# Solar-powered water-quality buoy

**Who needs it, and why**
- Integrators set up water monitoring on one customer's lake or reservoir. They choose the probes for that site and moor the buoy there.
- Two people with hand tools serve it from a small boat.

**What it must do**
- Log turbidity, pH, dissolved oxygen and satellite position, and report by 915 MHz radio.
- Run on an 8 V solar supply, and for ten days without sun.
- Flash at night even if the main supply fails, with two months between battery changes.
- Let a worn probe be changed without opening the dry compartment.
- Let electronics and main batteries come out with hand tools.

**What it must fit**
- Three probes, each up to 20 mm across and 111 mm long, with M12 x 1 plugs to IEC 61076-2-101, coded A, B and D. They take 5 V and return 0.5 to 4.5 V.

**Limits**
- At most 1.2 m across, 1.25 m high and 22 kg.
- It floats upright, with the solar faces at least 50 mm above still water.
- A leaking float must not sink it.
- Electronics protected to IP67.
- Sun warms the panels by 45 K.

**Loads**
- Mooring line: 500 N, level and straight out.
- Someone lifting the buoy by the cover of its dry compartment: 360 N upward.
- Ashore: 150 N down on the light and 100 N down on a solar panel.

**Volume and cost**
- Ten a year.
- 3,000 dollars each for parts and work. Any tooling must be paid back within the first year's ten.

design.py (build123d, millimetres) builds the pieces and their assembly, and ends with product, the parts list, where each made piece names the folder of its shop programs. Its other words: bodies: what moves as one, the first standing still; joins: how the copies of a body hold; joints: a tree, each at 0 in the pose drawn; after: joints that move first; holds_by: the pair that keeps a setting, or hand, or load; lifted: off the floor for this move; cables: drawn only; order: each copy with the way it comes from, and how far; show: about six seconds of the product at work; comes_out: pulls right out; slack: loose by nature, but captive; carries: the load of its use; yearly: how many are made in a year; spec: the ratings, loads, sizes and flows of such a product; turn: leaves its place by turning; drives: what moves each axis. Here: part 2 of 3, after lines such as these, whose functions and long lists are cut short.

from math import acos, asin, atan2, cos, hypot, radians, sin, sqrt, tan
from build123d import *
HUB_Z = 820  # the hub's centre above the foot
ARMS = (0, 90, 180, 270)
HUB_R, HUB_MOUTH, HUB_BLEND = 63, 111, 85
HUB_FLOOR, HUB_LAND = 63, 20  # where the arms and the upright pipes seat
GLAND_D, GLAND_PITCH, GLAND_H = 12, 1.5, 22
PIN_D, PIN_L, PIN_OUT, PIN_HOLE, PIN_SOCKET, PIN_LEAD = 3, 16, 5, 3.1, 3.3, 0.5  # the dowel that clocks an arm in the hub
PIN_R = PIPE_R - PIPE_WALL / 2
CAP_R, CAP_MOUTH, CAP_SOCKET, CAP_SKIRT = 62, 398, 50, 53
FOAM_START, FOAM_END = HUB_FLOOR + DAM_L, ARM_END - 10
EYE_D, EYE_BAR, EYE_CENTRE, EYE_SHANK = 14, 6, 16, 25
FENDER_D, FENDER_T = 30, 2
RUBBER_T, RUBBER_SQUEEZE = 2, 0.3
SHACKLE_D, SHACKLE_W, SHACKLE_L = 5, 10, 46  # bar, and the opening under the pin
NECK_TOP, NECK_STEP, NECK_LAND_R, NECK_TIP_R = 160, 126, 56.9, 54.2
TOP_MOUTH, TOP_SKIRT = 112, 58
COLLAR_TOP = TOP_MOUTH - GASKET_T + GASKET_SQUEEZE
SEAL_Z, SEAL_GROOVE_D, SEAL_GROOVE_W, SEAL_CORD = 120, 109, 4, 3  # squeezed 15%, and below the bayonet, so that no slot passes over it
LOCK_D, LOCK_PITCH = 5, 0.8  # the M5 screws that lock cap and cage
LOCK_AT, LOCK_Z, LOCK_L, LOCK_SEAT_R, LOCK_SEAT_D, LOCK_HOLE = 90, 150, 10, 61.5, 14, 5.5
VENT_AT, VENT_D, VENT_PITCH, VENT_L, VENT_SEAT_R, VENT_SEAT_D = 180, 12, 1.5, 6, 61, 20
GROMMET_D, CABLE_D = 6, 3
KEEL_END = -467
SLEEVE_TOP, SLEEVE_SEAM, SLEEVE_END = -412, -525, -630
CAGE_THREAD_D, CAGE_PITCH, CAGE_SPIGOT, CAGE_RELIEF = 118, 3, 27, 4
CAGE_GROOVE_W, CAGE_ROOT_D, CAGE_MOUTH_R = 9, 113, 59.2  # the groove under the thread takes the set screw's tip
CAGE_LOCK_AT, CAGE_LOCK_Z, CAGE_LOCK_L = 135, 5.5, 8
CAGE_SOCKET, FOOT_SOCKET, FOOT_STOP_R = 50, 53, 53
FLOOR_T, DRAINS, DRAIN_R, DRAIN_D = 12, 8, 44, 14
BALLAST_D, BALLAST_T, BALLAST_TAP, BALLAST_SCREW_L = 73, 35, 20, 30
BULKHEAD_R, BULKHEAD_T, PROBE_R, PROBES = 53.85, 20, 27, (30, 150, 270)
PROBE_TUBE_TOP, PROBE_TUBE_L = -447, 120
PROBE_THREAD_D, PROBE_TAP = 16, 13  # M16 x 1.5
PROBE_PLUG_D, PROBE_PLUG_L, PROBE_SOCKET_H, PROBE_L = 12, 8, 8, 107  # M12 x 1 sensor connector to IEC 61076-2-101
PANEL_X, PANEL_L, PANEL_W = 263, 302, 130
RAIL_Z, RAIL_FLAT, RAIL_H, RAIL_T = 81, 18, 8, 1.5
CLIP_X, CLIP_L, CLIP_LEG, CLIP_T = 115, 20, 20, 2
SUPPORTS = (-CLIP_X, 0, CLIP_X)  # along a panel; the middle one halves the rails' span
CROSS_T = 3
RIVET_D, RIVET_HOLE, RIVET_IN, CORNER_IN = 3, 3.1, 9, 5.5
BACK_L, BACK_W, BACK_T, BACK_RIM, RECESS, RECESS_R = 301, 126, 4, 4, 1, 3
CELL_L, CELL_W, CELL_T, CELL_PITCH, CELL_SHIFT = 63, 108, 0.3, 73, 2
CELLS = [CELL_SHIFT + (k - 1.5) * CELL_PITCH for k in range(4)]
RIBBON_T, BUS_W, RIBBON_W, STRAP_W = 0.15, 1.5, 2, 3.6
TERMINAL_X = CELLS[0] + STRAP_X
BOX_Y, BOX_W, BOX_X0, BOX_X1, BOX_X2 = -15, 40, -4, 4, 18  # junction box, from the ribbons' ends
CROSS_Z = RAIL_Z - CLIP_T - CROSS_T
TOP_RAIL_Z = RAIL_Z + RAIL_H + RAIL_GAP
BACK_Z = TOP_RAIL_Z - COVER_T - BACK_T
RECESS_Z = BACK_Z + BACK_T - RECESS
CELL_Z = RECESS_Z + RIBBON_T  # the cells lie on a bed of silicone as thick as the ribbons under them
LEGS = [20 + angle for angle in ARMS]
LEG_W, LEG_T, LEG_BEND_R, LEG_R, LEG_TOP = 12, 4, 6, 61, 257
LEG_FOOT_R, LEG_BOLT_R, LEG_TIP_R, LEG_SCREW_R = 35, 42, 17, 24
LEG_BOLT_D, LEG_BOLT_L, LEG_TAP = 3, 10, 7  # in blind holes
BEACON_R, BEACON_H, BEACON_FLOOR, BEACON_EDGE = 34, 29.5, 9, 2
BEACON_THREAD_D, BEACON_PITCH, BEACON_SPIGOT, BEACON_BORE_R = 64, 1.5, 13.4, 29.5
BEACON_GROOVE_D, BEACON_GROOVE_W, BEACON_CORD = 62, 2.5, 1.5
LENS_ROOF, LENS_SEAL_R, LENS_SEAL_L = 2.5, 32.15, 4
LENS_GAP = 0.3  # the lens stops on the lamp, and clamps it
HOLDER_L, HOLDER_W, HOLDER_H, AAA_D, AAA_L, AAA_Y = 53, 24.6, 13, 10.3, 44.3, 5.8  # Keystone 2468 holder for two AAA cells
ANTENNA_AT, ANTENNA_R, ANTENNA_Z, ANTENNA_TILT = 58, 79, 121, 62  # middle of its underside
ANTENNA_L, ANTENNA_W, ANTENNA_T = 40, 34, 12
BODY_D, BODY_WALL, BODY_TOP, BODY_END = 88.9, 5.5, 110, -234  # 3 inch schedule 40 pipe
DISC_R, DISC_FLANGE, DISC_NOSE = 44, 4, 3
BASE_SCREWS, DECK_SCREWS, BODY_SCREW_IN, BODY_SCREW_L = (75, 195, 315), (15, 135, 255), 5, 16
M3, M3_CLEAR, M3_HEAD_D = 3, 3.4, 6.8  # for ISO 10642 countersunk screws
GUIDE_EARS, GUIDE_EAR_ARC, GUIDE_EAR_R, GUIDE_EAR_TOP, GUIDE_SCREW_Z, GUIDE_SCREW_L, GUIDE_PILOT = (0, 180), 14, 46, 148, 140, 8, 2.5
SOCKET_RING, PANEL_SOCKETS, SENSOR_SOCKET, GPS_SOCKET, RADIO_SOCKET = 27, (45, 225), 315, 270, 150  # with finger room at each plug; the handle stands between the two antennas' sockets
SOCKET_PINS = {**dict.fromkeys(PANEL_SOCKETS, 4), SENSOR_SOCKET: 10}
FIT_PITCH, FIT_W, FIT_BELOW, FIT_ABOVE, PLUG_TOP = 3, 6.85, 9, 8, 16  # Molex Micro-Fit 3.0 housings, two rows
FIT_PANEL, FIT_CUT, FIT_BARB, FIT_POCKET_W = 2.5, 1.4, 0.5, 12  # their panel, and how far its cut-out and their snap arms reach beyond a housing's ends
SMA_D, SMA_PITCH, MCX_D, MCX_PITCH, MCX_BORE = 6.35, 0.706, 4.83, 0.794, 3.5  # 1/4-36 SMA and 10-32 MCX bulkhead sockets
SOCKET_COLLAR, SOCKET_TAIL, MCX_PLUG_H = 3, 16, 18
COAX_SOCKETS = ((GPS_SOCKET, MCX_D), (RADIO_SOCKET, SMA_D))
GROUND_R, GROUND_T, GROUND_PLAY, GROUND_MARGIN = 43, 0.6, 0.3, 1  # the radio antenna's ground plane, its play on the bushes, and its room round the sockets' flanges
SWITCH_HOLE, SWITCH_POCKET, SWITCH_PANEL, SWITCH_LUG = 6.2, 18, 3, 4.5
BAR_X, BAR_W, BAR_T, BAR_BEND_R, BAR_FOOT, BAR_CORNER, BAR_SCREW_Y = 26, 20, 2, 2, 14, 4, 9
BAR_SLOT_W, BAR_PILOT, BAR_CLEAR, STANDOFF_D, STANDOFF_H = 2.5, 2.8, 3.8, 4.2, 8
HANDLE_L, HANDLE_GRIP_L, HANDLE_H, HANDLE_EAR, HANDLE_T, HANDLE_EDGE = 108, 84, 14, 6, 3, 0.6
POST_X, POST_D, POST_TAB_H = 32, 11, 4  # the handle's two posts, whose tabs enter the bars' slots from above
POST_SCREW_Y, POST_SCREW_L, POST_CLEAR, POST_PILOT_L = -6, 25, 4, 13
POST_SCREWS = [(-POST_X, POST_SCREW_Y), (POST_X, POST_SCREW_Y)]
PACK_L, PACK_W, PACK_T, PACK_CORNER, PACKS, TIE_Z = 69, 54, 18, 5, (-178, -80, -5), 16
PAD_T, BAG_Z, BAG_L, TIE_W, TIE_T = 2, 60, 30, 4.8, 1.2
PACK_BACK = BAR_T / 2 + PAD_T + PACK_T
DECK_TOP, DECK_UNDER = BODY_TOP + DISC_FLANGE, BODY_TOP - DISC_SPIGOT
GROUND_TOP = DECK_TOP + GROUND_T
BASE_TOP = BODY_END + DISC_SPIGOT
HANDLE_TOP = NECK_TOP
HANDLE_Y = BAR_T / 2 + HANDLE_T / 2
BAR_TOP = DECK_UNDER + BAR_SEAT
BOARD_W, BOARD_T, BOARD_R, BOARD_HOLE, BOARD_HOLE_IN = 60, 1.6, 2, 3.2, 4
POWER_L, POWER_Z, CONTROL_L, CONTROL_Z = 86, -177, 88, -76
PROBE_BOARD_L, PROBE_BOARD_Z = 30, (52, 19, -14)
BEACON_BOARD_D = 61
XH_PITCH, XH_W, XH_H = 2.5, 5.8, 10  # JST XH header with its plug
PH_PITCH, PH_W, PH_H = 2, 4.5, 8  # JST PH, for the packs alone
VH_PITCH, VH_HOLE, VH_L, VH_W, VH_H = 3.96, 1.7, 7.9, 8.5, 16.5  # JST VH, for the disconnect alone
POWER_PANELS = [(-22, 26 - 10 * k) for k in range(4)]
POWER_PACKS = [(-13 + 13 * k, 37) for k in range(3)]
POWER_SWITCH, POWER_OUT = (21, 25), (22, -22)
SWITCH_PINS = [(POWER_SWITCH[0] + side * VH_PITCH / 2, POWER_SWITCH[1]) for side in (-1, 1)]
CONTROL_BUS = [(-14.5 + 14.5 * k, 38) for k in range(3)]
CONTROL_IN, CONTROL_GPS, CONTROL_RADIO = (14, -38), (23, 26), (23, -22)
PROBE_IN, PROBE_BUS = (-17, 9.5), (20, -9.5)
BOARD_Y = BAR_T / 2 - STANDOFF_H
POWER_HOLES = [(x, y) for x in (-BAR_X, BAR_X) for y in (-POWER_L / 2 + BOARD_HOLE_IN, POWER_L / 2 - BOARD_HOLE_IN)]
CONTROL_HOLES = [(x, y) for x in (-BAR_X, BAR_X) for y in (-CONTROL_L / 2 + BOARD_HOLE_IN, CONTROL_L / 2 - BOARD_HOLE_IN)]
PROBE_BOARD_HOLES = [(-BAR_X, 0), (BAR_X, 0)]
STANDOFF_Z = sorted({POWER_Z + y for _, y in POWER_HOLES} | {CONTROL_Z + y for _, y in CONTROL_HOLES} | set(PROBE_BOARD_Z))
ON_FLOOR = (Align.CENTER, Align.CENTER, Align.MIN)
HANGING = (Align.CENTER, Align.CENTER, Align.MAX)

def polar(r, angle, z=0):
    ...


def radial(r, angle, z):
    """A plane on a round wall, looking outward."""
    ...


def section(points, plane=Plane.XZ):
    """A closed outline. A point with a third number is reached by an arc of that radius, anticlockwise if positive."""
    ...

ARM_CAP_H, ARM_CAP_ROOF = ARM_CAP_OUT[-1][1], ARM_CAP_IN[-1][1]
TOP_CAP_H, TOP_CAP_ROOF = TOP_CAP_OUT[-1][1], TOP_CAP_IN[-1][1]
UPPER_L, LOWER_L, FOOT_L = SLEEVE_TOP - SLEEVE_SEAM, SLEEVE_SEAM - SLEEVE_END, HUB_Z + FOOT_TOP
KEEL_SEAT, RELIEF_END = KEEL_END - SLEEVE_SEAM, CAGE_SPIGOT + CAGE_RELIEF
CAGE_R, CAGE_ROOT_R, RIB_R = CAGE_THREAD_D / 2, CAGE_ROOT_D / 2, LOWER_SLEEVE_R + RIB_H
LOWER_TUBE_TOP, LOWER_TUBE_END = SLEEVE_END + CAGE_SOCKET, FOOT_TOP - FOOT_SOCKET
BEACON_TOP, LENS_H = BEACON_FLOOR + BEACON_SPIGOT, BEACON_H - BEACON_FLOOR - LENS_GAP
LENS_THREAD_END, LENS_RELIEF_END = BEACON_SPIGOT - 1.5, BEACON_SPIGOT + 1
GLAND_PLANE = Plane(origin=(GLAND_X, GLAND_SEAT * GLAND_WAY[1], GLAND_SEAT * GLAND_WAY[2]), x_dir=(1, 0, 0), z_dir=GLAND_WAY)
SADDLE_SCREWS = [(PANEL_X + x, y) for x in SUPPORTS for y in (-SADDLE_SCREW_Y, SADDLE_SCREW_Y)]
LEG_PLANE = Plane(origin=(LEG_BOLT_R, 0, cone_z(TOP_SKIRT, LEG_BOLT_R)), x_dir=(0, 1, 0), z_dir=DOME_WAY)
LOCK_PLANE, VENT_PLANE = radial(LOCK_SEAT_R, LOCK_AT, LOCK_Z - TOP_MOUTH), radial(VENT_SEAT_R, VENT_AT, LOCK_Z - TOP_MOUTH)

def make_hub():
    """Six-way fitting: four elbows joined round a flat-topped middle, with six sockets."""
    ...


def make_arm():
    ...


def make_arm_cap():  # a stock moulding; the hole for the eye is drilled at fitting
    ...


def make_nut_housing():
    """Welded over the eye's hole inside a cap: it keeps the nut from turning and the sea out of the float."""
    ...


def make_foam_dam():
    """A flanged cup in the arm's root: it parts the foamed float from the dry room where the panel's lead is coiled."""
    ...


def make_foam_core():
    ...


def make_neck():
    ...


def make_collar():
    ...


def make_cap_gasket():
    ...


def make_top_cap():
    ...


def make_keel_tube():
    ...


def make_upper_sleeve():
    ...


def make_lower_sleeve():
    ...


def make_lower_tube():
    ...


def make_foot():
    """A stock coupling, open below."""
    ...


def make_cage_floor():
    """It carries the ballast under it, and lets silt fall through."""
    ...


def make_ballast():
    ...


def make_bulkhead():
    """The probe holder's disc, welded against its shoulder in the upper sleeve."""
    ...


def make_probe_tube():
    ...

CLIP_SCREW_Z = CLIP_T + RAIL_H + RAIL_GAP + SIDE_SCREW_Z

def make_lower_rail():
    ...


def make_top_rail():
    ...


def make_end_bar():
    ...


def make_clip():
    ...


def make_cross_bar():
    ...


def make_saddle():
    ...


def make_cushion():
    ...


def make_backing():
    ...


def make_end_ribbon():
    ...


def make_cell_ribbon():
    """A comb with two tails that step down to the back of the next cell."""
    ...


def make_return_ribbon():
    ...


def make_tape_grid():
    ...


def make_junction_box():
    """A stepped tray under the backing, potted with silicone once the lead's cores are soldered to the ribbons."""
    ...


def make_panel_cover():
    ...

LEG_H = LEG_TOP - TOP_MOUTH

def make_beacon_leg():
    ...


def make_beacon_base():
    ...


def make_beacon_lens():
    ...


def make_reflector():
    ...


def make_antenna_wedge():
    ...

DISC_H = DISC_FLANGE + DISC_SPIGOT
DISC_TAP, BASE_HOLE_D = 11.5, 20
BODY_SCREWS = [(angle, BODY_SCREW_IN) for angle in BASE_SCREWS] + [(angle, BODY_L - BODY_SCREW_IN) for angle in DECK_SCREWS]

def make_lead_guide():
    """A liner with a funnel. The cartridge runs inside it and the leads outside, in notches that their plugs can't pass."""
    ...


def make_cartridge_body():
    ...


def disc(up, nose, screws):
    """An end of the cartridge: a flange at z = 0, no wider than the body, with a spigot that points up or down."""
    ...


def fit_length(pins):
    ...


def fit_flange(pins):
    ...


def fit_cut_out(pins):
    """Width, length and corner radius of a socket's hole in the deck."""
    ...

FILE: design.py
def make_deck():
    with BuildPart() as deck:
        add(disc(-1, 0, DECK_SCREWS))
        for angle, pins in SOCKET_PINS.items():
            place = Plane(origin=polar(SOCKET_RING, angle, DISC_FLANGE - FIT_PANEL), x_dir=polar(1, angle), z_dir=(0, 0, 1))
            with BuildSketch(place):
                RectangleRounded(*fit_cut_out(pins))
            extrude(amount=FIT_PANEL, mode=Mode.SUBTRACT)
            with BuildSketch(place):
                SlotCenterToCenter(fit_length(pins), FIT_POCKET_W, rotation=90)
            extrude(amount=-DISC_H, mode=Mode.SUBTRACT)
        for angle, d in COAX_SOCKETS:
            with Locations(polar(SOCKET_RING, angle)):
                Hole(d / 2)
        with Locations(*POST_SCREWS):
            Hole(POST_CLEAR / 2)
        Hole(SWITCH_HOLE / 2)
        with Locations((0, 0, DISC_FLANGE - SWITCH_PANEL)):
            Cylinder(SWITCH_POCKET / 2, DISC_H, align=HANGING, mode=Mode.SUBTRACT)
        with BuildSketch():
            with GridLocations(2 * BAR_X, 0, 2, 1):
                SlotCenterToCenter(BAR_W, BAR_SLOT_W)
        extrude(amount=DISC_H, both=True, mode=Mode.SUBTRACT)
    return deck.part


def ground_window(pins):
    """Width, length and corner radius of the ground plane's window round a socket's flange."""
    return FIT_W + 2 * GROUND_MARGIN, fit_flange(pins) + 2 * GROUND_MARGIN, GROUND_MARGIN


TAB_L = 2 * (BAR_X + BAR_W / 2 - POST_X)  # between the centres of a tab's round ends
GROUND_HOLES = ([(0, 0, SWITCH_HOLE)] + [(*polar(SOCKET_RING, angle)[:2], d + GROUND_PLAY) for angle, d in COAX_SOCKETS]
                + [(x, y, POST_CLEAR) for x, y in POST_SCREWS])


def make_ground_plane():
    """The stub antenna's other half, clamped bare under its socket's collar. It screens the stub from bars, boards and packs."""
    with BuildPart() as plane:
        with BuildSketch():
            Circle(GROUND_R)
            for x, y, d in GROUND_HOLES:
                with Locations((x, y)):
                    Circle(d / 2, mode=Mode.SUBTRACT)
            for angle, pins in SOCKET_PINS.items():
                with Locations(polar(SOCKET_RING, angle)):
                    RectangleRounded(*ground_window(pins), rotation=angle, mode=Mode.SUBTRACT)
            with GridLocations(2 * POST_X, 0, 2, 1):
                SlotCenterToCenter(TAB_L, BAR_SLOT_W + GROUND_PLAY, mode=Mode.SUBTRACT)
        extrude(amount=GROUND_T)
    return plane.part


def make_cartridge_base():
    with BuildPart() as base:
        add(disc(1, DISC_NOSE, BASE_SCREWS))
        Hole(BASE_HOLE_D / 2)
        with Locations((-BAR_X, BAR_SCREW_Y), (BAR_X, BAR_SCREW_Y)):
            Hole(BAR_PILOT / 2)
    return base.part


def make_cartridge_bar():
    high, half = BAR_TOP - BASE_TOP, BAR_T / 2
    with BuildPart() as bar:
        extrude(section([(-half, 0), (BAR_FOOT, 0), (BAR_FOOT, BAR_T), (half, BAR_T), (half, high), (-half, high)], Plane.YZ), amount=BAR_W / 2, both=True)
        for z, radius in ((BAR_T, BAR_BEND_R), (0, BAR_BEND_R + BAR_T)):
            fillet(bar.edges().filter_by(Axis.X).sort_by_distance((0, z - half, z))[0], radius)
        chamfer(bar.edges().filter_by(Axis.Z).group_by(Axis.Y)[-1], BAR_CORNER)
        with Locations((0, BAR_SCREW_Y, 0)):
            Hole(BAR_CLEAR / 2, BAR_T + 1)
        with Locations(Plane.XZ):
            with Locations(*[(0, z - BASE_TOP) for z in STANDOFF_Z]):
                Hole(STANDOFF_D / 2, BAR_T)
    return bar.part


HANDLE_OUTLINE = [(-HANDLE_L / 2, 0), (-HANDLE_L / 2, -HANDLE_EAR), (-HANDLE_GRIP_L / 2 - 4, -HANDLE_EAR), (-HANDLE_GRIP_L / 2, -HANDLE_H),
                  (HANDLE_GRIP_L / 2, -HANDLE_H), (HANDLE_GRIP_L / 2 + 4, -HANDLE_EAR), (HANDLE_L / 2, -HANDLE_EAR), (HANDLE_L / 2, 0)]


def make_handle():
    """A bridge on two posts, by whose ears the cartridge hangs in the neck. It is of nylon, as it stands beside the radio antenna."""
    high = HANDLE_TOP - GROUND_TOP
    with BuildPart() as handle:
        extrude(section(HANDLE_OUTLINE, Plane.XZ.shift_origin((0, 0, high)).offset(-HANDLE_Y)), amount=HANDLE_T / 2, both=True)
        chamfer([e for e in handle.edges() if abs(e.center().Y - HANDLE_Y) > 1], HANDLE_EDGE)
        with BuildSketch():
            with Locations(*[(x, y / 2) for x, y in POST_SCREWS]):
                SlotCenterToCenter(abs(POST_SCREW_Y), POST_D, rotation=90)
        extrude(amount=high - HANDLE_EAR)
        with BuildSketch():
            with GridLocations(2 * POST_X, 0, 2, 1):
                SlotCenterToCenter(TAB_L, BAR_T)
        extrude(amount=-POST_TAB_H)
        chamfer(handle.edges().group_by(Axis.Z)[0], HANDLE_EDGE)
        with Locations(*[Plane(origin=(x, y, 0), z_dir=(0, 0, -1)) for x, y in POST_SCREWS]):
            Hole(BAR_PILOT / 2, POST_PILOT_L)
    return handle.part


def make_pack_pad():
    with BuildPart() as pad:
        Box(PACK_W + 6, PACK_L, PAD_T, align=ON_FLOOR)
    return pad.part


def board(length, holes):
    with BuildPart() as plate:
        with BuildSketch():
            RectangleRounded(BOARD_W, length, BOARD_R)
            with Locations(*holes):
                Circle(BOARD_HOLE / 2, mode=Mode.SUBTRACT)
        extrude(amount=BOARD_T)
    return plate.part


def make_power_board():
    with BuildPart() as plate:
        add(board(POWER_L, POWER_HOLES))
        with Locations(*SWITCH_PINS):
            Hole(VH_HOLE / 2)
    return plate.part


def make_controller_board():
    return board(CONTROL_L, CONTROL_HOLES)


def make_probe_board():
    return board(PROBE_BOARD_L, PROBE_BOARD_HOLES)


def make_beacon_board():
    with BuildPart() as plate:
        Cylinder(BEACON_BOARD_D / 2, BOARD_T, align=ON_FLOOR)
    return plate.part


# ---- Bought parts
def stack(*steps, bore=0):
    """Round and hexagonal steps along Z, each (across, from, to) or (across flats, from, to, 6)."""
    with BuildPart() as part:
        for across, z0, z1, *sides in steps:
            with BuildSketch(Plane.XY.offset(z0)):
                if sides:
                    RegularPolygon(across / 2, sides[0], major_radius=False)
                else:
                    Circle(across / 2)
            extrude(amount=z1 - z0)
        if bore:
            Hole(bore / 2)
    return part.part


def pan_screw(d, length, head_d, head_h, point):
    with BuildPart() as screw:
        revolve(section([(0, -length), (0.1 * d if point > d / 2 else 0.4 * d, -length), (d / 2, point - length), (d / 2, 0), (head_d / 2, 0), (head_d / 2, 0.55 * head_h),
                         (0.3 * head_d, head_h, 0.35 * head_d), (0, head_h)]), Axis.Z)
        with BuildSketch(Plane.XY.offset(head_h)):
            Rectangle(0.5 * head_d, 0.12 * head_d)
            Rectangle(0.12 * head_d, 0.5 * head_d)
        extrude(amount=-0.5 * head_h, mode=Mode.SUBTRACT)
    return screw.part


def tapping_screw(d, length):
    return pan_screw(d, length, 1.9 * d, 0.83 * d, 0.8 * d)


def countersunk_screw(length):
    """3 across, with the head of ISO 10642."""
    head_r = 1.12 * M3
    with BuildPart() as screw:
        revolve(section([(0, -length), (M3 / 2, -length), (M3 / 2, M3 / 2 - head_r), (head_r, 0), (0, 0)]), Axis.Z)
        with BuildSketch():
            RegularPolygon(1, 6, major_radius=False)
        extrude(amount=-1.2, mode=Mode.SUBTRACT)
    return screw.part


def socket_screw(body, key, top):
    with BuildPart() as screw:
        add(body)
        with BuildSketch(Plane.XY.offset(top)):
            RegularPolygon(key / 2, 6, major_radius=False)
        extrude(amount=-0.8 * key, mode=Mode.SUBTRACT)
    return screw.part


def rivet(grip):
    head_r, head_h = 2.6, 1.8
    with BuildPart() as part:
        revolve(section([(0, -grip - head_h), (head_r, -grip, 2.8), (RIVET_D / 2, -grip), (RIVET_D / 2, 0), (head_r, 0), (0, head_h, 2.8)]), Axis.Z)
    return part.part


def o_ring(bore, cord):
    with BuildPart() as part:
        Torus((bore + cord) / 2, cord / 2)
    return part.part


def gland(d, flats, high, bore, cable_d):
    """Cable gland with its seal drawn tight round the cable."""
    neck, nut = 0.4 * flats, 0.558 * flats
    with BuildPart() as part:
        add(stack((d, -8, 0), (flats, 0, 3.5, 6), bore=bore))
        revolve(section([(bore / 2, 3.5), (neck, 3.5), (neck, 5.5), (nut, 5.5), (nut, high - 6), (neck, high, 20), (cable_d / 2, high), (cable_d / 2, high - 6), (bore / 2, high - 6)]), Axis.Z)
    return part.part


def block(length, width, high, corner=0):
    with BuildPart() as part:
        Box(length, width, high, align=ON_FLOOR)
        if corner:
            fillet(part.edges().filter_by(Axis.Z), corner)
    return part.part


def make_eye_bolt():
    with BuildPart() as eye:
        add(stack((8, -EYE_SHANK, 0), (17, 0, 5)))
        with Locations((0, 0, EYE_CENTRE)):
            Torus((EYE_D + EYE_BAR) / 2, EYE_BAR / 2, rotation=(90, 0, 0))
    return eye.part


def make_shackle():
    """Long D shackle with its pin's axis on Z and its bow toward -Y."""
    leg_z, bow_y = (SHACKLE_W + SHACKLE_D) / 2, (SHACKLE_W - SHACKLE_D) / 2 - SHACKLE_L
    with BuildPart() as shackle:
        with BuildLine(Plane.YZ) as middle:
            Line((0, leg_z), (bow_y, leg_z))
            RadiusArc((bow_y, leg_z), (bow_y, -leg_z), -leg_z)
            Line((bow_y, -leg_z), (0, -leg_z))
        with BuildSketch(Plane(origin=(0, 0, leg_z), z_dir=(0, 1, 0))):
            Circle(SHACKLE_D / 2 - 0.1)
        sweep(path=middle.wire())
        with Locations((0, 0, -leg_z), (0, 0, leg_z)):
            Cylinder(SHACKLE_D, SHACKLE_D)
        Hole(SHACKLE_D / 2)
    return shackle.part


def make_shackle_pin():
    reach = SHACKLE_W / 2 + SHACKLE_D
    with BuildPart() as pin:
        add(stack((SHACKLE_D, -reach, reach), (8, reach, reach + 1.5)))
        with Locations((0, 0, reach + 4)):
            Cylinder(3.5, 2.5, rotation=(90, 0, 0))
    return pin.part


def make_probe_socket():
    return stack((PROBE_THREAD_D, 0, 11), (22, -3, 0), (19, -PROBE_SOCKET_H, -3, 6), (PROBE_PLUG_D, -PROBE_SOCKET_H - PROBE_PLUG_L, -PROBE_SOCKET_H))


def make_probe(d, tip):
    """Submersible probe with a plug and its coupling nut for a head."""
    with BuildPart() as probe:
        add(stack((17, -14, 0), (d, -PROBE_L, -14)))
        Hole(PROBE_PLUG_D / 2, PROBE_PLUG_L + 1)
        with Locations((0, 0, -PROBE_L)):
            if tip == "bulb":
                Sphere(d / 2 - 2)
            elif tip == "fork":
                Box(2 * d, d / 3, 24, mode=Mode.SUBTRACT)
            else:
                Cylinder(d / 2 + 1, 20, align=ON_FLOOR)
    return probe.part


def make_antenna():
    with BuildPart() as puck:
        add(block(ANTENNA_L, ANTENNA_W, ANTENNA_T, 5))
        fillet(puck.faces().sort_by(Axis.Z)[-1].edges(), 2)
    return puck.part


def make_cell_holder():
    with BuildPart() as holder:
        add(block(HOLDER_L, HOLDER_W, HOLDER_H))
        with GridLocations(0, 2 * AAA_Y, 1, 2):
            Box(AAA_L, AAA_D + 0.5, AAA_D + 0.5, align=ON_FLOOR, mode=Mode.SUBTRACT)
    return holder.part


def make_pack(length, thick):
    with BuildPart() as pack:
        with BuildSketch():
            with Locations((0, PACK_BACK - thick / 2)):
                RectangleRounded(PACK_W, thick, PACK_CORNER)
        extrude(amount=length / 2, both=True)
    return pack.part


def make_cable_tie():
    edge, back = BAR_X + BAR_W / 2, PACK_BACK
    x, y = PACK_W / 2 - PACK_CORNER, back - PACK_CORNER
    lean = atan2(BAR_T / 2 - y, edge - x) + acos(PACK_CORNER / hypot(edge - x, BAR_T / 2 - y))
    touch = (x + PACK_CORNER * cos(lean), y + PACK_CORNER * sin(lean))
    held = section([(-edge, -BAR_T / 2), (edge, -BAR_T / 2), (edge, BAR_T / 2), touch, (x, back, PACK_CORNER), (-x, back), (-touch[0], touch[1], PACK_CORNER), (-edge, BAR_T / 2)], Plane.XY)
    with BuildPart() as tie:
        with BuildSketch():
            add(held)
            offset(amount=TIE_T)
            add(held, mode=Mode.SUBTRACT)
            with Locations((-12, back + 3)):
                Rectangle(7, 5)
        extrude(amount=TIE_W / 2, both=True)
    return tie.part


def make_switch():
    with BuildPart() as switch:
        add(stack((6, -3, 5), (3, 5, 14.7)))
        with Locations((0, 0, -3)):
            Box(13, 8, 10, align=HANGING)
            with GridLocations(2 * SWITCH_LUG, 0, 2, 1):
                Box(0.8, 2, 15, align=HANGING)
    return switch.part


def make_deck_socket(pins):
    """A panel housing: its flange lies on the deck, two arms snap out under it, and a nib takes the plug's latch."""
    half, side = fit_length(pins) / 2, FIT_W / 2
    tip = half + FIT_CUT + FIT_BARB
    with BuildPart() as socket:
        with Locations((0, 0, -FIT_BELOW)):
            Box(FIT_W, 2 * half, FIT_BELOW + FIT_ABOVE, align=ON_FLOOR)
        Box(FIT_W, fit_flange(pins), 1.5, align=ON_FLOOR)
        with BuildSketch():
            RectangleRounded(FIT_W, 2 * (half + FIT_CUT) - 0.25, 1)
        extrude(amount=0.5 - FIT_PANEL)
        for end in (-1, 1):
            arm = [(half, -FIT_BELOW), (half + 0.7, -FIT_BELOW), (tip, -FIT_PANEL), (tip - 0.7, -FIT_PANEL), (half + 0.2, 1 - FIT_BELOW), (half, 1 - FIT_BELOW)]
            extrude(section([(end * y, z) for y, z in arm], Plane.YZ), amount=2, both=True)
        extrude(section([(side, 4.5), (side + 0.7, 4.5), (side, 6.5)]), amount=1.5, both=True)
        with Locations((0, 0, FIT_ABOVE)):
            Box(FIT_W - 1.4, 2 * half - 1.4, 6, align=HANGING, mode=Mode.SUBTRACT)
    return socket.part


def make_lead_plug(pins):
    """The mating housing for crimped contacts, with its thumb latch."""
    length, side = fit_length(pins), FIT_W / 2
    latch = [(side, 12), (side + 0.9, 12), (side + 0.9, 4.5), (side + 0.1, 4.5), (side + 0.9, 2.5), (side + 1.7, 2.5), (side + 1.7, PLUG_TOP), (side + 0.9, PLUG_TOP), (side + 0.9, 13), (side, 13)]
    with BuildPart() as plug:
        with Locations((0, 0, FIT_ABOVE)):
            Box(FIT_W, length, PLUG_TOP - FIT_ABOVE, align=ON_FLOOR)
            Box(FIT_W - 1.5, length - 1.5, 5.8, align=HANGING)
        extrude(section(latch), amount=1.5, both=True)
    return plug.part


def header(pins, pitch=XH_PITCH, width=XH_W, high=XH_H):
    return block((pins + 1) * pitch, width, high)


# ---- Places
HUB = Pos(0, 0, HUB_Z)
ARM_AT = [HUB * Rot(0, 0, angle) for angle in ARMS]
OUTWARD, INWARD, FLIP = Rot(0, 90, 0), Rot(0, -90, 0), Rot(180, 0, 0)
EYE_X, HOUSING_X = CAP_MOUTH + ARM_CAP_H + FENDER_T, CAP_MOUTH + ARM_CAP_ROOF
SHACKLE = HUB * Pos(EYE_X + EYE_CENTRE, 0, (SHACKLE_D - EYE_D) / 2 + 0.05) * Rot(90, 0, 0)
PANEL_AT = [arm * Pos(PANEL_X, 0, 0) for arm in ARM_AT]
STRING_AT = [panel * Pos(0, 0, CELL_Z) for panel in PANEL_AT]
SIDE_AT = [panel * Rot(0, 0, turn) * Pos(0, -PANEL_W / 2, 0) for panel in PANEL_AT for turn in (0, 180)]
CROSS_AT = [panel * Pos(x, 0, 0) for panel in PANEL_AT for x in SUPPORTS]
CLIP_AT = [side * Pos(x, -CLIP_T, RAIL_Z - CLIP_T) for side in SIDE_AT for x in SUPPORTS]
PROBE_AT = [HUB * Pos(polar(PROBE_R, angle, PROBE_TUBE_TOP - PROBE_TUBE_L)) for angle in PROBES]
PROBE_SEAT = Pos(0, 0, RUBBER_SQUEEZE - RUBBER_T)
PROBE_HEAD = PROBE_SEAT * Pos(0, 0, -PROBE_SOCKET_H)
CAGE_LOCK = HUB * radial(CAGE_ROOT_R + CAGE_LOCK_L, CAGE_LOCK_AT, SLEEVE_SEAM + CAGE_LOCK_Z).location
TOP = HUB * Pos(0, 0, TOP_MOUTH)
LOCK, VENT = TOP * LOCK_PLANE.location, TOP * VENT_PLANE.location
LEG_AT = [TOP * Rot(0, 0, angle) for angle in LEGS]
LEG_BOLT_SEATS = [LEG_PLANE.location * Pos(0, 0, LEG_T), Pos(LEG_SCREW_R, 0, LEG_H - LEG_T) * FLIP]
BEACON = HUB * Pos(0, 0, LEG_TOP) * Rot(0, 0, LEGS[0])

HOLDER_Z = BEACON_TOP - HOLDER_H
ANTENNA = HUB * Rot(0, 0, ANTENNA_AT) * Pos(ANTENNA_R, 0, ANTENNA_Z) * Rot(0, ANTENNA_TILT, 0)
on_board = lambda z: HUB * Pos(0, BOARD_Y, z) * Rot(90, 0, 0)
on_deck = lambda angle: HUB * Rot(0, 0, angle) * Pos(SOCKET_RING, 0, DECK_TOP)
on_ground = lambda angle: on_deck(angle) * Pos(0, 0, GROUND_T)
POWER, CONTROL, PROBE_BOARDS = on_board(POWER_Z), on_board(CONTROL_Z), [on_board(z) for z in PROBE_BOARD_Z]
STANDOFF_AT = [HUB * Pos(x, BAR_T / 2, z) * Rot(90, 0, 0) for x in (-BAR_X, BAR_X) for z in STANDOFF_Z]
HEADERS_2 = [POWER * Pos(*at, BOARD_T) for at in POWER_PANELS]
HEADERS_3 = [POWER * Pos(*POWER_OUT, BOARD_T), CONTROL * Pos(*CONTROL_IN, BOARD_T)] + [place * Pos(*PROBE_IN, BOARD_T) for place in PROBE_BOARDS]
HEADERS_4 = [CONTROL * Pos(*at, BOARD_T) for at in CONTROL_BUS] + [place * Pos(*PROBE_BUS, BOARD_T) for place in PROBE_BOARDS]
COAX_AT = [CONTROL * Pos(*at, BOARD_T) for at in (CONTROL_GPS, CONTROL_RADIO)]
TIES = [z + dz for z in PACKS for dz in (-TIE_Z, TIE_Z)] + [BAG_Z]

if __name__ == "__main__":
    arm, arm_cap, dam, foam = make_arm(), make_arm_cap(), make_foam_dam(), make_foam_core()
    eye, fender, housing, pin = make_eye_bolt(), stack((FENDER_D, 0, FENDER_T), bore=8.4), make_nut_housing(), stack((PIN_D, 0, PIN_L))
    lock_nut, lead_gland = stack((13, 0, 6.8, 6), (12.2, 6.8, 9.2), bore=8), gland(GLAND_D, 15, GLAND_H, 6.5, CABLE_D)
    lower_rail, top_rail, end_bar, clip, cross_bar = make_lower_rail(), make_top_rail(), make_end_bar(), make_clip(), make_cross_bar()
    saddle, cushion, backing, tape, cover = make_saddle(), make_cushion(), make_backing(), make_tape_grid(), make_panel_cover()
    cell, cell_ribbon, end_ribbon, return_ribbon, junction_box = block(CELL_L, CELL_W, CELL_T), make_cell_ribbon(), make_end_ribbon(), make_return_ribbon(), make_junction_box()
    clip_rivet, corner_rivet = rivet(RAIL_T + CLIP_T + CROSS_T), rivet(2 * RAIL_T)
    saddle_screw, rail_screw, handle_screw = tapping_screw(4.2, 32), tapping_screw(2.9, 19), tapping_screw(3.5, POST_SCREW_L)
    body_screw, guide_screw, bar_screw, board_screw = countersunk_screw(BODY_SCREW_L), countersunk_screw(GUIDE_SCREW_L), tapping_screw(3.5, 13), pan_screw(3, 6, 5.6, 2.4, 0.4)
    probe_tube, probe_seal, leg_bolt = make_probe_tube(), stack((22, 0, RUBBER_T), bore=PROBE_THREAD_D), stack((LEG_BOLT_D, -LEG_BOLT_L, 0), (5.5, 0, 2, 6))
    leg, aaa = make_beacon_leg(), stack((AAA_D, 0, AAA_L - 1.2), (3.7, AAA_L - 1.2, AAA_L))
    bar, standoff, probe_board, pack, tie = make_cartridge_bar(), stack((STANDOFF_D, 0, STANDOFF_H), bore=3), make_probe_board(), make_pack(PACK_L, PACK_T), make_cable_tie()
    socket, plug, probe_socket = make_deck_socket(SOCKET_PINS[PANEL_SOCKETS[0]]), make_lead_plug(SOCKET_PINS[PANEL_SOCKETS[0]]), make_probe_socket()
    sma = stack((4, -SOCKET_TAIL, -10), (SMA_D, -10, 0), (8, 0, SOCKET_COLLAR, 6), (SMA_D, SOCKET_COLLAR, SOCKET_COLLAR + 7))
    mcx = stack((3, -SOCKET_TAIL, -10), (MCX_D, -10, 0), (7, 0, SOCKET_COLLAR, 6)) - stack((MCX_BORE, -1, SOCKET_COLLAR))
    header_2, header_3, header_4, coax, pad = header(2), header(3), header(4), stack((3, 0, 2.5)), make_pack_pad()
    pack_header, switch_header = header(3, PH_PITCH, PH_W, PH_H), block(VH_L, VH_W, VH_H)
    assembly = Compound(children=[
        HUB * make_hub(),  # Hub-1
        *[at * arm for at in ARM_AT],  # Arm
        *[at * Pos(CAP_MOUTH, 0, 0) * OUTWARD * arm_cap for at in ARM_AT],  # Arm cap
        *[at * Pos(HUB_FLOOR, 0, 0) * OUTWARD * dam for at in ARM_AT],  # Foam dam
        *[at * Pos(HUB_FLOOR - PIN_OUT, -PIN_R, 0) * OUTWARD * pin for at in ARM_AT],  # Arm pin
        *[at * Pos(FOAM_START, 0, 0) * OUTWARD * foam for at in ARM_AT],  # Foam core
        *[at * Pos(x, 0, 0) * INWARD * fender for at in ARM_AT for x in (EYE_X, HOUSING_X)],  # Eye washer
        *[at * Pos(EYE_X, 0, 0) * OUTWARD * eye for at in ARM_AT],  # Eye bolt
        *[at * Pos(HOUSING_X - FENDER_T, 0, 0) * INWARD * lock_nut for at in ARM_AT],  # Eye nut
        *[at * Pos(HOUSING_X, 0, 0) * OUTWARD * housing for at in ARM_AT],  # Nut housing
        SHACKLE * make_shackle(),  # Shackle-1
        SHACKLE * make_shackle_pin(),  # Shackle pin-1
        *[at * GLAND_PLANE.location * lead_gland for at in ARM_AT],  # Lead gland
        HUB * Pos(0, 0, HUB_LAND) * make_neck(),  # Neck-1
        HUB * Pos(0, 0, HUB_R) * make_collar(),  # Collar-1
        HUB * Pos(0, 0, SEAL_Z) * o_ring(SEAL_GROOVE_D, SEAL_CORD),  # Neck seal-1
        HUB * Pos(0, 0, COLLAR_TOP) * make_cap_gasket(),  # Cap gasket-1
        HUB * make_lead_guide(),  # Lead guide-1
        *[HUB * radial(NECK_TIP_R, angle, GUIDE_SCREW_Z).location * guide_screw for angle in GUIDE_EARS],  # Guide screw
        HUB * Pos(0, 0, KEEL_END) * make_keel_tube(),  # Keel tube-1
        HUB * Pos(0, 0, SLEEVE_SEAM) * make_upper_sleeve(),  # Upper sleeve-1
        HUB * Pos(0, 0, SLEEVE_SEAM + RELIEF_END) * make_bulkhead(),  # Bulkhead-1
        *[at * probe_tube for at in PROBE_AT],  # Probe tube
        *[at * Pos(0, 0, RUBBER_SQUEEZE / 2 - RUBBER_T) * probe_seal for at in PROBE_AT],  # Probe seal
        PROBE_AT[0] * PROBE_SEAT * probe_socket,  # pH socket-1
        PROBE_AT[1] * PROBE_SEAT * probe_socket,  # Oxygen socket-1
        PROBE_AT[2] * PROBE_SEAT * probe_socket,  # Turbidity socket-1
        PROBE_AT[0] * PROBE_HEAD * make_probe(12, "bulb"),  # pH probe-1
        PROBE_AT[1] * PROBE_HEAD * make_probe(16, "membrane"),  # Oxygen probe-1
        PROBE_AT[2] * PROBE_HEAD * make_probe(20, "fork"),  # Turbidity probe-1
        HUB * Pos(0, 0, SLEEVE_END) * make_lower_sleeve(),  # Lower sleeve-1
        CAGE_LOCK * socket_screw(stack((LOCK_D, -CAGE_LOCK_L, 0)), 2.5, 0),  # Cage screw-1
        HUB * Pos(0, 0, LOWER_TUBE_END) * make_lower_tube(),  # Lower tube-1
        Pos(0, 0, 0) * make_foot(),  # Foot-1
        Pos(0, 0, FOOT_SOCKET - FLOOR_T) * make_cage_floor(),  # Cage floor-1
        Pos(0, 0, FOOT_SOCKET - FLOOR_T - BALLAST_T) * make_ballast(),  # Ballast-1
        Pos(0, 0, FOOT_SOCKET) * fender,  # Ballast washer-1
        Pos(0, 0, FOOT_SOCKET + FENDER_T) * socket_screw(stack((8, -BALLAST_SCREW_L, 0), (13, 0, 8)), 6, 8),  # Ballast screw-1
        *[at * saddle for at in CROSS_AT],  # Saddle
        *[at * Pos(0, 0, CROSS_Z) * cross_bar for at in CROSS_AT],  # Cross bar
        *[at * Pos(x, y, CROSS_Z + CROSS_T) * saddle_screw for at in ARM_AT for x, y in SADDLE_SCREWS],  # Saddle screw
        *[at * clip for at in CLIP_AT],  # Clip
        *[at * Pos(0, 0, RAIL_Z) * lower_rail for at in SIDE_AT],  # Lower rail
        *[at * Rot(0, 0, turn) * Pos(0, -PANEL_L / 2 - RAIL_T, RAIL_Z - RAIL_T) * end_bar for at in PANEL_AT for turn in (-90, 90)],  # End bar
        *[at * Pos(x, RIVET_IN, RAIL_Z + RAIL_T) * clip_rivet for at in SIDE_AT for x in SUPPORTS],  # Clip rivet
        *[at * Pos(x * (PANEL_L / 2 - CORNER_IN), RIVET_IN, RAIL_Z + RAIL_T) * corner_rivet for at in SIDE_AT for x in (-1, 1)],  # Corner rivet
        *[at * Pos(x, RAIL_FLAT / 2 + 1, RAIL_Z + RAIL_T) * cushion for at in SIDE_AT for x in (-CLIP_X / 2, CLIP_X / 2)],  # Cushion
        *[at * Pos(0, 0, RECESS_Z) * backing for at in PANEL_AT],  # Backing
        *[at * Pos(x, 0, 0) * cell for at in STRING_AT for x in CELLS],  # Solar cell
        *[at * Pos(x, 0, 0) * cell_ribbon for at in STRING_AT for x in CELLS[1:]],  # Cell ribbon
        *[at * Pos(CELLS[0], 0, 0) * end_ribbon for at in STRING_AT],  # End ribbon
        *[at * return_ribbon for at in STRING_AT],  # Return ribbon
        *[at * Pos(0, 0, CELL_T + RIBBON_T) * tape for at in STRING_AT],  # Tape grid
        *[at * Pos(0, 0, RECESS_Z + RECESS) * cover for at in PANEL_AT],  # Panel cover
        *[at * Pos(TERMINAL_X, BOX_Y, BACK_Z) * junction_box for at in PANEL_AT],  # Junction box
        *[at * Pos(0, 0, TOP_RAIL_Z) * top_rail for at in SIDE_AT],  # Top rail
        *[at * Pos(0, 0, CLIP_SCREW_Z) * Rot(90, 0, 0) * rail_screw for at in CLIP_AT],  # Rail screw
        TOP * make_top_cap(),  # Top cap-1
        TOP * Pos(0, 0, TOP_CAP_H) * stack((GROMMET_D + 0.4, TOP_CAP_ROOF - TOP_CAP_H, 0), (9, 0, 1), bore=CABLE_D),  # Grommet-1
        LOCK * socket_screw(stack((LOCK_D, -LOCK_L, 0), (8.5, 0, 5)), 4, 5),  # Lock screw-1
        VENT * stack((VENT_D, -VENT_L, 0), (16, 0, 3, 6), (14, 3, 7)),  # Vent-1
        *[at * leg for at in LEG_AT],  # Beacon leg
        *[at * seat * leg_bolt for seat in LEG_BOLT_SEATS for at in LEG_AT],  # Leg bolt
        BEACON * make_beacon_base(),  # Beacon base-1
        BEACON * Pos(0, 0, BEACON_FLOOR + BEACON_GROOVE_W / 2) * o_ring(BEACON_GROOVE_D, BEACON_CORD),  # Beacon seal-1
        BEACON * Pos(0, 0, HOLDER_Z) * make_cell_holder(),  # Cell holder-1
        *[BEACON * Rot(0, 0, turn) * Pos(-AAA_L / 2, AAA_Y, HOLDER_Z + AAA_D / 2 + 0.1) * OUTWARD * aaa for turn in (0, 180)],  # Beacon cell
        BEACON * Pos(0, 0, BEACON_TOP) * make_beacon_board(),  # Beacon board-1
        BEACON * Pos(0, 0, BEACON_TOP + BOARD_T) * make_reflector(),  # Reflector-1
        BEACON * Pos(0, 0, BEACON_FLOOR + LENS_GAP) * make_beacon_lens(),  # Beacon lens-1
        HUB * Rot(0, 0, ANTENNA_AT) * make_antenna_wedge(),  # Antenna wedge-1
        ANTENNA * make_antenna(),  # GPS antenna-1
        HUB * Pos(0, 0, BODY_END) * make_cartridge_body(),  # Cartridge body-1
        HUB * Pos(0, 0, BODY_END) * make_cartridge_base(),  # Cartridge base-1
        HUB * Pos(0, 0, BODY_TOP) * make_deck(),  # Deck-1
        *[HUB * radial(BODY_D / 2, angle, BODY_END + z).location * body_screw for angle, z in BODY_SCREWS],  # Body screw
        *[HUB * Pos(x, 0, BASE_TOP) * bar for x in (-BAR_X, BAR_X)],  # Cartridge bar
        *[HUB * Pos(x, BAR_SCREW_Y, BASE_TOP + BAR_T) * bar_screw for x in (-BAR_X, BAR_X)],  # Bar screw
        HUB * Pos(0, 0, DECK_TOP) * make_ground_plane(),  # Ground plane-1
        HUB * Pos(0, 0, GROUND_TOP) * make_handle(),  # Handle-1
        *[HUB * Pos(x, y, DECK_UNDER) * FLIP * handle_screw for x, y in POST_SCREWS],  # Handle screw
        *[at * standoff for at in STANDOFF_AT],  # Standoff
        *[at * Pos(0, 0, STANDOFF_H + BOARD_T) * board_screw for at in STANDOFF_AT],  # Board screw
        POWER * make_power_board(),  # Power board-1
        CONTROL * make_controller_board(),  # Controller board-1
        *[at * probe_board for at in PROBE_BOARDS],  # Probe board
        *[at * header_2 for at in HEADERS_2],  # Two-pin connector
        *[at * header_3 for at in HEADERS_3],  # Three-pin connector
        *[at * header_4 for at in HEADERS_4],  # Four-pin connector
        *[POWER * Pos(*at, BOARD_T) * pack_header for at in POWER_PACKS],  # Pack connector
        POWER * Pos(*POWER_SWITCH, BOARD_T) * switch_header,  # Switch connector-1
        *[at * coax for at in COAX_AT],  # Coax connector
        *[HUB * Pos(0, BAR_T / 2, z) * Rot(-90, 0, 0) * pad for z in PACKS],  # Pack pad
        *[HUB * Pos(0, 0, z) * pack for z in PACKS],  # Battery pack
        HUB * Pos(0, 0, BAG_Z) * make_pack(BAG_L, PACK_T + PAD_T),  # Desiccant-1
        *[HUB * Pos(0, 0, z) * tie for z in TIES],  # Cable tie
        HUB * Pos(0, 0, DECK_TOP) * make_switch(),  # Disconnect switch-1
        HUB * Pos(0, 0, GROUND_TOP) * stack((10, 0, 3.2, 6), bore=6),  # Switch nut-1
        *[on_deck(angle) * socket for angle in PANEL_SOCKETS],  # Deck socket
        *[on_deck(angle) * plug for angle in PANEL_SOCKETS],  # Lead plug
        on_deck(SENSOR_SOCKET) * make_deck_socket(SOCKET_PINS[SENSOR_SOCKET]),  # Sensor socket-1
        on_deck(SENSOR_SOCKET) * make_lead_plug(SOCKET_PINS[SENSOR_SOCKET]),  # Sensor plug-1
        on_ground(GPS_SOCKET) * mcx,  # GPS socket-1
        on_ground(GPS_SOCKET) * Pos(0, 0, SOCKET_COLLAR) * stack((MCX_BORE + 0.04, -3.8, 0), (5, 0, MCX_PLUG_H)),  # Antenna plug-1
        on_ground(RADIO_SOCKET) * sma,  # Antenna socket-1
        on_ground(RADIO_SOCKET) * Pos(0, 0, SOCKET_COLLAR) * (stack((9, 0, 10), (8, 10, 42)) - stack((SMA_D, 0, 7))),  # Radio antenna-1
    ])

# ---- Product
ORANGE, ALUMINIUM, STAINLESS, GREY_PVC = "#e2480f paint", "aluminium", "stainless steel", "#9a9c9e plastic"
ANGLE_STOCK, SHEET_STOCK = "aluminium 6063-T6", "aluminium 5052-H32"
UP, DOWN = [0, 0, 1], [0, 0, -1]
CAP_LIFT, CARTRIDGE_LIFT, CAGE_TURNS = 440, 400, 8
LOCK_TURN, LOCK_OUT = 5 * 360, 13 * 360  # a lock screw has let go, and has left its thread


def made(name, material, finish, **more):
    return {name: {"folder": name.lower().replace(" ", "_"), "material": material, "finish": finish, **more}}


def bought(name, what, finish=None, **more):
    return {name: {"bought": what, **({"finish": finish} if finish else {}), **more}}


def thread(male, d, pitch, z0, z1, x=0, y=0):
    return {"male": male, "d": d, "pitch": pitch, "from": [x, y, z0], "to": [x, y, z1]}


def copies(name, count, group=0):
    """The names of one group of a piece's copies."""
    return [f"{name}-{group * count + k + 1}" for k in range(count)]


def point(place, *xyz):
    return [round(v, 2) for v in (place * Pos(*xyz)).position]


def way(place, *xyz):
    return [round(v, 4) for v in ((place * Pos(*xyz)).position - place.position).normalized()]


def put(names, side, travel, **more):
    return {"put": [names] if isinstance(names, str) else names, "from": side, "travel": travel, **more}


PROBE_NAMES = ("pH", "Oxygen", "Turbidity")
PROBE_NUT = [thread(False, PROBE_PLUG_D, 1, 0, -PROBE_PLUG_L - 1)]
PROBE_SOCKET_THREADS = [thread(True, PROBE_THREAD_D, 1.5, 0, 11), thread(True, PROBE_PLUG_D, 1, -PROBE_SOCKET_H, -PROBE_SOCKET_H - PROBE_PLUG_L)]
PIECES = {
    **made("Hub", "PVC", ORANGE), **made("Arm", "PVC", ORANGE), **made("Nut housing", "PVC", GREY_PVC), **made("Foam dam", "PVC", GREY_PVC), **made("Foam core", "foam", "#e6d9a8 foam"),
    **made("Neck", "PVC", GREY_PVC), **made("Collar", "PVC", ORANGE), **made("Cap gasket", "foam", "#8a8780 foam"), **made("Top cap", "PVC", ORANGE), **made("Lead guide", "PA12", "white plastic"),
    **made("Keel tube", "PVC", ORANGE), **made("Lower tube", "PVC", ORANGE), **made("Cage floor", "PVC", GREY_PVC), **made("Ballast", "stainless steel 316", STAINLESS),
    **made("Upper sleeve", "PVC", ORANGE, threads=[thread(False, CAGE_THREAD_D, CAGE_PITCH, CAGE_GROOVE_W, CAGE_SPIGOT)]),
    **made("Lower sleeve", "PVC", ORANGE, threads=[thread(True, CAGE_THREAD_D, CAGE_PITCH, LOWER_L + CAGE_GROOVE_W, LOWER_L + CAGE_SPIGOT)]),
    **made("Bulkhead", "PVC", ORANGE), **made("Probe tube", "PVC", "white plastic"),
    **made("Lower rail", ANGLE_STOCK, ALUMINIUM), **made("Top rail", ANGLE_STOCK, ALUMINIUM), **made("End bar", ANGLE_STOCK, ALUMINIUM),
    **made("Clip", ANGLE_STOCK, ALUMINIUM), **made("Cross bar", ANGLE_STOCK, ALUMINIUM), **made("Saddle", "PA12", "black plastic"),
    **made("Junction box", "PA12", "black plastic"), **made("Cushion", "foam", "black foam"), **made("Backing", "phenolic laminate", "#c8a266 plastic"),
    **made("Tape grid", "PET", "#c98f2c plastic"), **made("Panel cover", "PET", "clear"),
    **made("Beacon leg", SHEET_STOCK, ALUMINIUM), **made("Reflector", "PVC", "white plastic"), **made("Antenna wedge", "ASA", "black plastic"),
    **made("Beacon base", "PC", "clear", threads=[thread(True, BEACON_THREAD_D, BEACON_PITCH, BEACON_FLOOR + BEACON_GROOVE_W, BEACON_TOP)]),
    **made("Beacon lens", "PC", "clear", threads=[thread(False, BEACON_THREAD_D, BEACON_PITCH, LENS_SEAL_L, LENS_THREAD_END)]),
    **made("Cartridge body", "PVC", "white plastic"), **made("Cartridge base", "PVC", GREY_PVC), **made("Deck", "PVC", GREY_PVC),
    **made("Pack pad", "rubber EPDM", "black rubber"), **made("Cartridge bar", SHEET_STOCK, ALUMINIUM), **made("Handle", "PA12", "white plastic"),
    **made("Ground plane", SHEET_STOCK, ALUMINIUM),
    **made("Power board", "FR4", "green"), **made("Controller board", "FR4", "green"), **made("Probe board", "FR4", "green"), **made("Beacon board", "FR4", "white"),
    # Stock fittings, painted with the hull
    **bought("Arm cap", "4 inch PVC socket cap, domed", ORANGE, material="PVC"), **bought("Foot", "4 inch PVC socket coupling", ORANGE, material="PVC"),
    **{name: {"bought": f"tinned copper tabbing wire, soft, {RIBBON_T} thick", "finish": "tin", "material": "copper"} for name in ("Cell ribbon", "End ribbon", "Return ribbon")},
    **bought("Arm pin", f"ISO2338 {PIN_D}x{PIN_L}", STAINLESS),
    **bought("Lock screw", f"sealing screw M{LOCK_D}x{LOCK_L}, socket head with an O-ring under it, stainless A4", STAINLESS, material="stainless steel 316",
             threads=[thread(True, LOCK_D, LOCK_PITCH, 0, -LOCK_L)]),
    **bought("Cage screw", f"ISO4026 M{LOCK_D}x{CAGE_LOCK_L}", STAINLESS),
    **bought("Vent", "membrane vent M12 x 1.5 with O-ring, IP68, 2 l/min at 7 kPa", "black plastic", material="PA6", grams=2, threads=[thread(True, VENT_D, VENT_PITCH, 0, -VENT_L)]),
    **bought("Eye bolt", "eye bolt M8x25, stainless A4", STAINLESS, material="stainless steel 316", threads=[thread(True, 8, 1.25, 0, -EYE_SHANK)]),
    **bought("Eye washer", "wide washer 8.4 x 30 x 2, stainless A4", STAINLESS, material="stainless steel 316"),
    **bought("Ballast washer", "wide washer 8.4 x 30 x 2, stainless A4", STAINLESS, material="stainless steel 316"),
    **bought("Eye nut", "ISO7040 M8", STAINLESS),
    **bought("Shackle", "long D shackle 5 mm, stainless A4", STAINLESS, material="stainless steel 316", threads=[thread(False, SHACKLE_D, 0.8, -SHACKLE_W / 2, -SHACKLE_W / 2 - SHACKLE_D)]),
    **bought("Shackle pin", "shackle pin M5, stainless A4", STAINLESS, material="stainless steel 316", threads=[thread(True, SHACKLE_D, 0.8, -SHACKLE_W / 2 + 1, -SHACKLE_W / 2 - SHACKLE_D)]),
    **bought("Lead gland", "GLAND M12", "black plastic"),
    **bought("Neck seal", f"ORING {SEAL_GROOVE_D}x{SEAL_CORD}", material="rubber EPDM"), **bought("Beacon seal", f"ORING {BEACON_GROOVE_D}x{BEACON_CORD}", material="rubber EPDM"),
    **bought("Probe seal", "EPDM sealing washer 16 x 22 x 2", "black rubber", material="rubber EPDM"),
    **{f"{name} socket": {"bought": f"M12 panel socket, {code}-coded, IP68, potted, with M16 thread and lead", "finish": "black plastic", "material": "PA6-GF30", "grams": 15,
                          "threads": PROBE_SOCKET_THREADS} for name, code in zip(PROBE_NAMES, "ABD")},
    **bought("pH probe", "submersible glass pH sensor with amplifier and temperature compensation, 5 V, 0.5 to 4.5 V out, M12 plug", "#2f5fa8 plastic", material="PPS-GF40", grams=45, threads=PROBE_NUT),
    **bought("Oxygen probe", "submersible galvanic dissolved-oxygen sensor with amplifier and temperature compensation, 5 V, 0.5 to 4.5 V out, M12 plug", "black plastic", material="acetal (POM)", grams=55, threads=PROBE_NUT),
    **bought("Turbidity probe", "submersible optical turbidity sensor 5 V 0.15 W, 0.5 to 4.5 V out, M12 plug", "#44484c plastic", material="acetal (POM)", grams=60, threads=PROBE_NUT),
    **bought("Ballast screw", f"ISO4762 M8x{BALLAST_SCREW_L}", STAINLESS),
    **bought("Saddle screw", "TAPPING 4.2x32", STAINLESS), **bought("Rail screw", "TAPPING 2.9x19", STAINLESS),
    **bought("Body screw", f"ISO10642 M3x{BODY_SCREW_L}", STAINLESS),
    **bought("Guide screw", f"countersunk thread-forming screw for plastics {M3} x {GUIDE_SCREW_L}, stainless A2", STAINLESS, material="stainless steel 304",
             threads=[thread(True, M3, -1.1, -2, -GUIDE_SCREW_L)]),
    **bought("Bar screw", "TAPPING 3.5x13", STAINLESS), **bought("Board screw", "ISO7045 M3x6", STAINLESS),
    **bought("Clip rivet", f"RIVET 3x{RAIL_T + CLIP_T + CROSS_T:g}", ALUMINIUM), **bought("Corner rivet", f"RIVET 3x{2 * RAIL_T:g}", ALUMINIUM),
    **bought("Leg bolt", f"ISO4017 M{LEG_BOLT_D}x{LEG_BOLT_L}", STAINLESS), **bought("Handle screw", f"TAPPING 3.5x{POST_SCREW_L}", STAINLESS),
    **bought("Standoff", f"STANDOFF M3x{STANDOFF_H}"),
    **bought("Solar cell", "crystalline silicon solar cell 63 x 108, 0.5 V 2 A", "#1b1a33 plastic", material="silicon", grams=4.7),
    **bought("Grommet", "split sealing grommet for 3 mm cable, 6 mm hole", "black rubber", material="rubber EPDM"),
    **bought("GPS antenna", "active GPS antenna 3.3 V, adhesive base, IP67", "black plastic", material="ASA", grams=30),
    **bought("Cell holder", "battery holder 2 x AAA, board mount", "white plastic", material="PP", grams=5),
    **bought("Beacon cell", "CELL AAA"),
    **bought("Battery pack", "lithium-ion battery pack 3.7 V 6.6 Ah with protection and thermistor", "#1f56c4 plastic", grams=155),
    **bought("Desiccant", "silica gel bag 20 g", "white plastic", material="fabric", grams=20),
    **bought("Cable tie", "cable tie 4.8 x 250", "black plastic", material="PA6", flexible=True),
    **bought("Disconnect switch", "toggle switch, on-off, 28 V 5 A, M6 bush", "nickel", material="brass C360", grams=5, threads=[thread(True, 6, 0.75, -3, 5)]),
    **bought("Switch nut", "ISO4035 M6x0.75", "nickel"),
    **bought("Two-pin connector", "JST XH connector, 2 pins, keyed, 3 A", "white plastic", material="PA6", grams=0.5),
    **bought("Three-pin connector", "JST XH connector, 3 pins, keyed, 3 A", "white plastic", material="PA6", grams=0.7),
    **bought("Four-pin connector", "JST XH connector, 4 pins, keyed, 3 A", "white plastic", material="PA6", grams=0.9),
    **bought("Pack connector", "JST PH connector, 3 pins, keyed, 2 A", "white plastic", material="PA6", grams=0.4),
    **bought("Switch connector", "JST VH connector, 2 pins, keyed, latching, 10 A", "white plastic", material="PA6", grams=1.5),
    **bought("Coax connector", "U.FL coaxial connector", "brass", material="brass C260", grams=0.1),
    # A plug's contacts are crimped on, and pushed into it once its leads have been threaded
    **bought("Deck socket", "Micro-Fit 3.0 panel socket, 4 pins, keyed, 5 A", "black plastic", material="PA6", grams=1.5),
    **bought("Lead plug", "Micro-Fit 3.0 plug with latch, 4 pins, keyed, 5 A", "black plastic", material="PA6", grams=1),
    **bought("Sensor socket", "Micro-Fit 3.0 panel socket, 10 pins, keyed, 5 A", "black plastic", material="PA6", grams=3),
    **bought("Sensor plug", "Micro-Fit 3.0 plug with latch, 10 pins, keyed, 5 A", "black plastic", material="PA6", grams=2),
    **bought("GPS socket", "MCX bulkhead socket", "brass", material="brass C360", grams=2, threads=[thread(True, MCX_D, MCX_PITCH, 0, -10)]),
    **bought("Antenna plug", "MCX push-on cable plug", "brass", material="brass C360", grams=2),
    **bought("Antenna socket", "SMA bulkhead socket", "brass", material="brass C360", grams=4,
             threads=[thread(True, SMA_D, SMA_PITCH, 0, -10), thread(True, SMA_D, SMA_PITCH, SOCKET_COLLAR, SOCKET_COLLAR + 7)]),
    **bought("Radio antenna", "SMA stub antenna 915 MHz", "black plastic", material="ABS", grams=6, threads=[thread(False, SMA_D, SMA_PITCH, 0, 7)]),
}

CAP_BODY = (["Top cap-1", "Grommet-1", "Vent-1", "Beacon base-1", "Beacon seal-1", "Cell holder-1", "Beacon board-1", "Reflector-1", "Beacon lens-1", "Antenna wedge-1", "GPS antenna-1"]
            + copies("Beacon leg", 4) + copies("Leg bolt", 8) + copies("Beacon cell", 2))

CARTRIDGE_BODY = [name for piece, count in {
    "Cartridge body": 1, "Cartridge base": 1, "Deck": 1, "Body screw": 6, "Cartridge bar": 2, "Bar screw": 2, "Ground plane": 1, "Handle": 1, "Handle screw": 2,
    "Standoff": len(STANDOFF_AT), "Board screw": len(STANDOFF_AT), "Power board": 1, "Controller board": 1, "Probe board": 3, "Two-pin connector": len(HEADERS_2),
    "Three-pin connector": len(HEADERS_3), "Four-pin connector": len(HEADERS_4), "Pack connector": 3, "Switch connector": 1, "Coax connector": 2,
    "Pack pad": 3, "Battery pack": 3, "Desiccant": 1, "Cable tie": len(TIES),
    "Disconnect switch": 1, "Switch nut": 1, "Deck socket": 2, "Lead plug": 2, "Sensor socket": 1, "Sensor plug": 1, "GPS socket": 1, "Antenna plug": 1,
    "Antenna socket": 1, "Radio antenna": 1}.items() for name in copies(piece, count)]
CAGE_BODY = ["Lower sleeve-1", "Lower tube-1", "Foot-1", "Cage floor-1", "Ballast-1", "Ballast washer-1", "Ballast screw-1"]
ON_BOARD = {"Power board-1": copies("Two-pin connector", 4) + copies("Pack connector", 3) + ["Switch connector-1", "Three-pin connector-1"],
            "Controller board-1": ["Three-pin connector-2"] + copies("Four-pin connector", 3) + copies("Coax connector", 2),
            **{f"Probe board-{k}": [f"Three-pin connector-{k + 2}", f"Four-pin connector-{k + 3}"] for k in (1, 2, 3)}}
DECK_SOCKETS, DECK_PLUGS = copies("Deck socket", 2) + ["Sensor socket-1"], copies("Lead plug", 2) + ["Sensor plug-1"]

# Between PVC pieces, glue is a solvent weld; under the cells, round the panels, in the grommet and under the antenna it is neutral silicone;
# gasket, cushions, pads and tape are self-adhesive. The glands' threads and the saddle screws are bedded in silicone; the screws pierce only the foamed part of an arm, above the water.
# Dam, pin and foam are bedded in epoxy paste, which fills what the pipe's bore leaves round them; a dam is tested for leaks before its arm goes into the hub.
# Each backing's recess is potted with clear silicone, so that the cover bears on cells and backing all over
JOINS = [[a, b, "glue"] for a, b in (("Keel tube-1", "Hub-1"), ("Neck-1", "Hub-1"), ("Collar-1", "Neck-1"), ("Upper sleeve-1", "Keel tube-1"), ("Bulkhead-1", "Upper sleeve-1"),
                                    ("Lower tube-1", "Lower sleeve-1"), ("Foot-1", "Lower tube-1"), ("Cage floor-1", "Foot-1"), ("Antenna wedge-1", "Top cap-1"),
                                    ("GPS antenna-1", "Antenna wedge-1"), ("Cap gasket-1", "Collar-1"), ("Grommet-1", "Top cap-1"))]
JOINS += [[socket, other, "snap"] for socket, plug in zip(DECK_SOCKETS, DECK_PLUGS) for other in ("Deck-1", plug)] + [["Antenna plug-1", "GPS socket-1", "press"]]
JOINS += [[name, "Bulkhead-1", "glue"] for name in copies("Probe tube", 3)]
JOINS += [["Cell holder-1", "Beacon board-1", "solder"]] + [[name, board_name, "solder"] for board_name, names in ON_BOARD.items() for name in names]
JOINS += [[name, f"Cartridge bar-{k + 1}", "press"] for k in (0, 1) for name in copies("Standoff", len(STANDOFF_Z), k)]
JOINS += [[name, held, "tie"] for k, held in enumerate(copies("Battery pack", 3)) for name in copies("Cable tie", 2, k)] + [["Cable tie-7", "Desiccant-1", "tie"]]
for bar_name in copies("Cartridge bar", 2):
    JOINS += [[name, bar_name, "tie"] for name in copies("Cable tie", len(TIES))] + [[name, bar_name, "glue"] for name in copies("Pack pad", 3)]
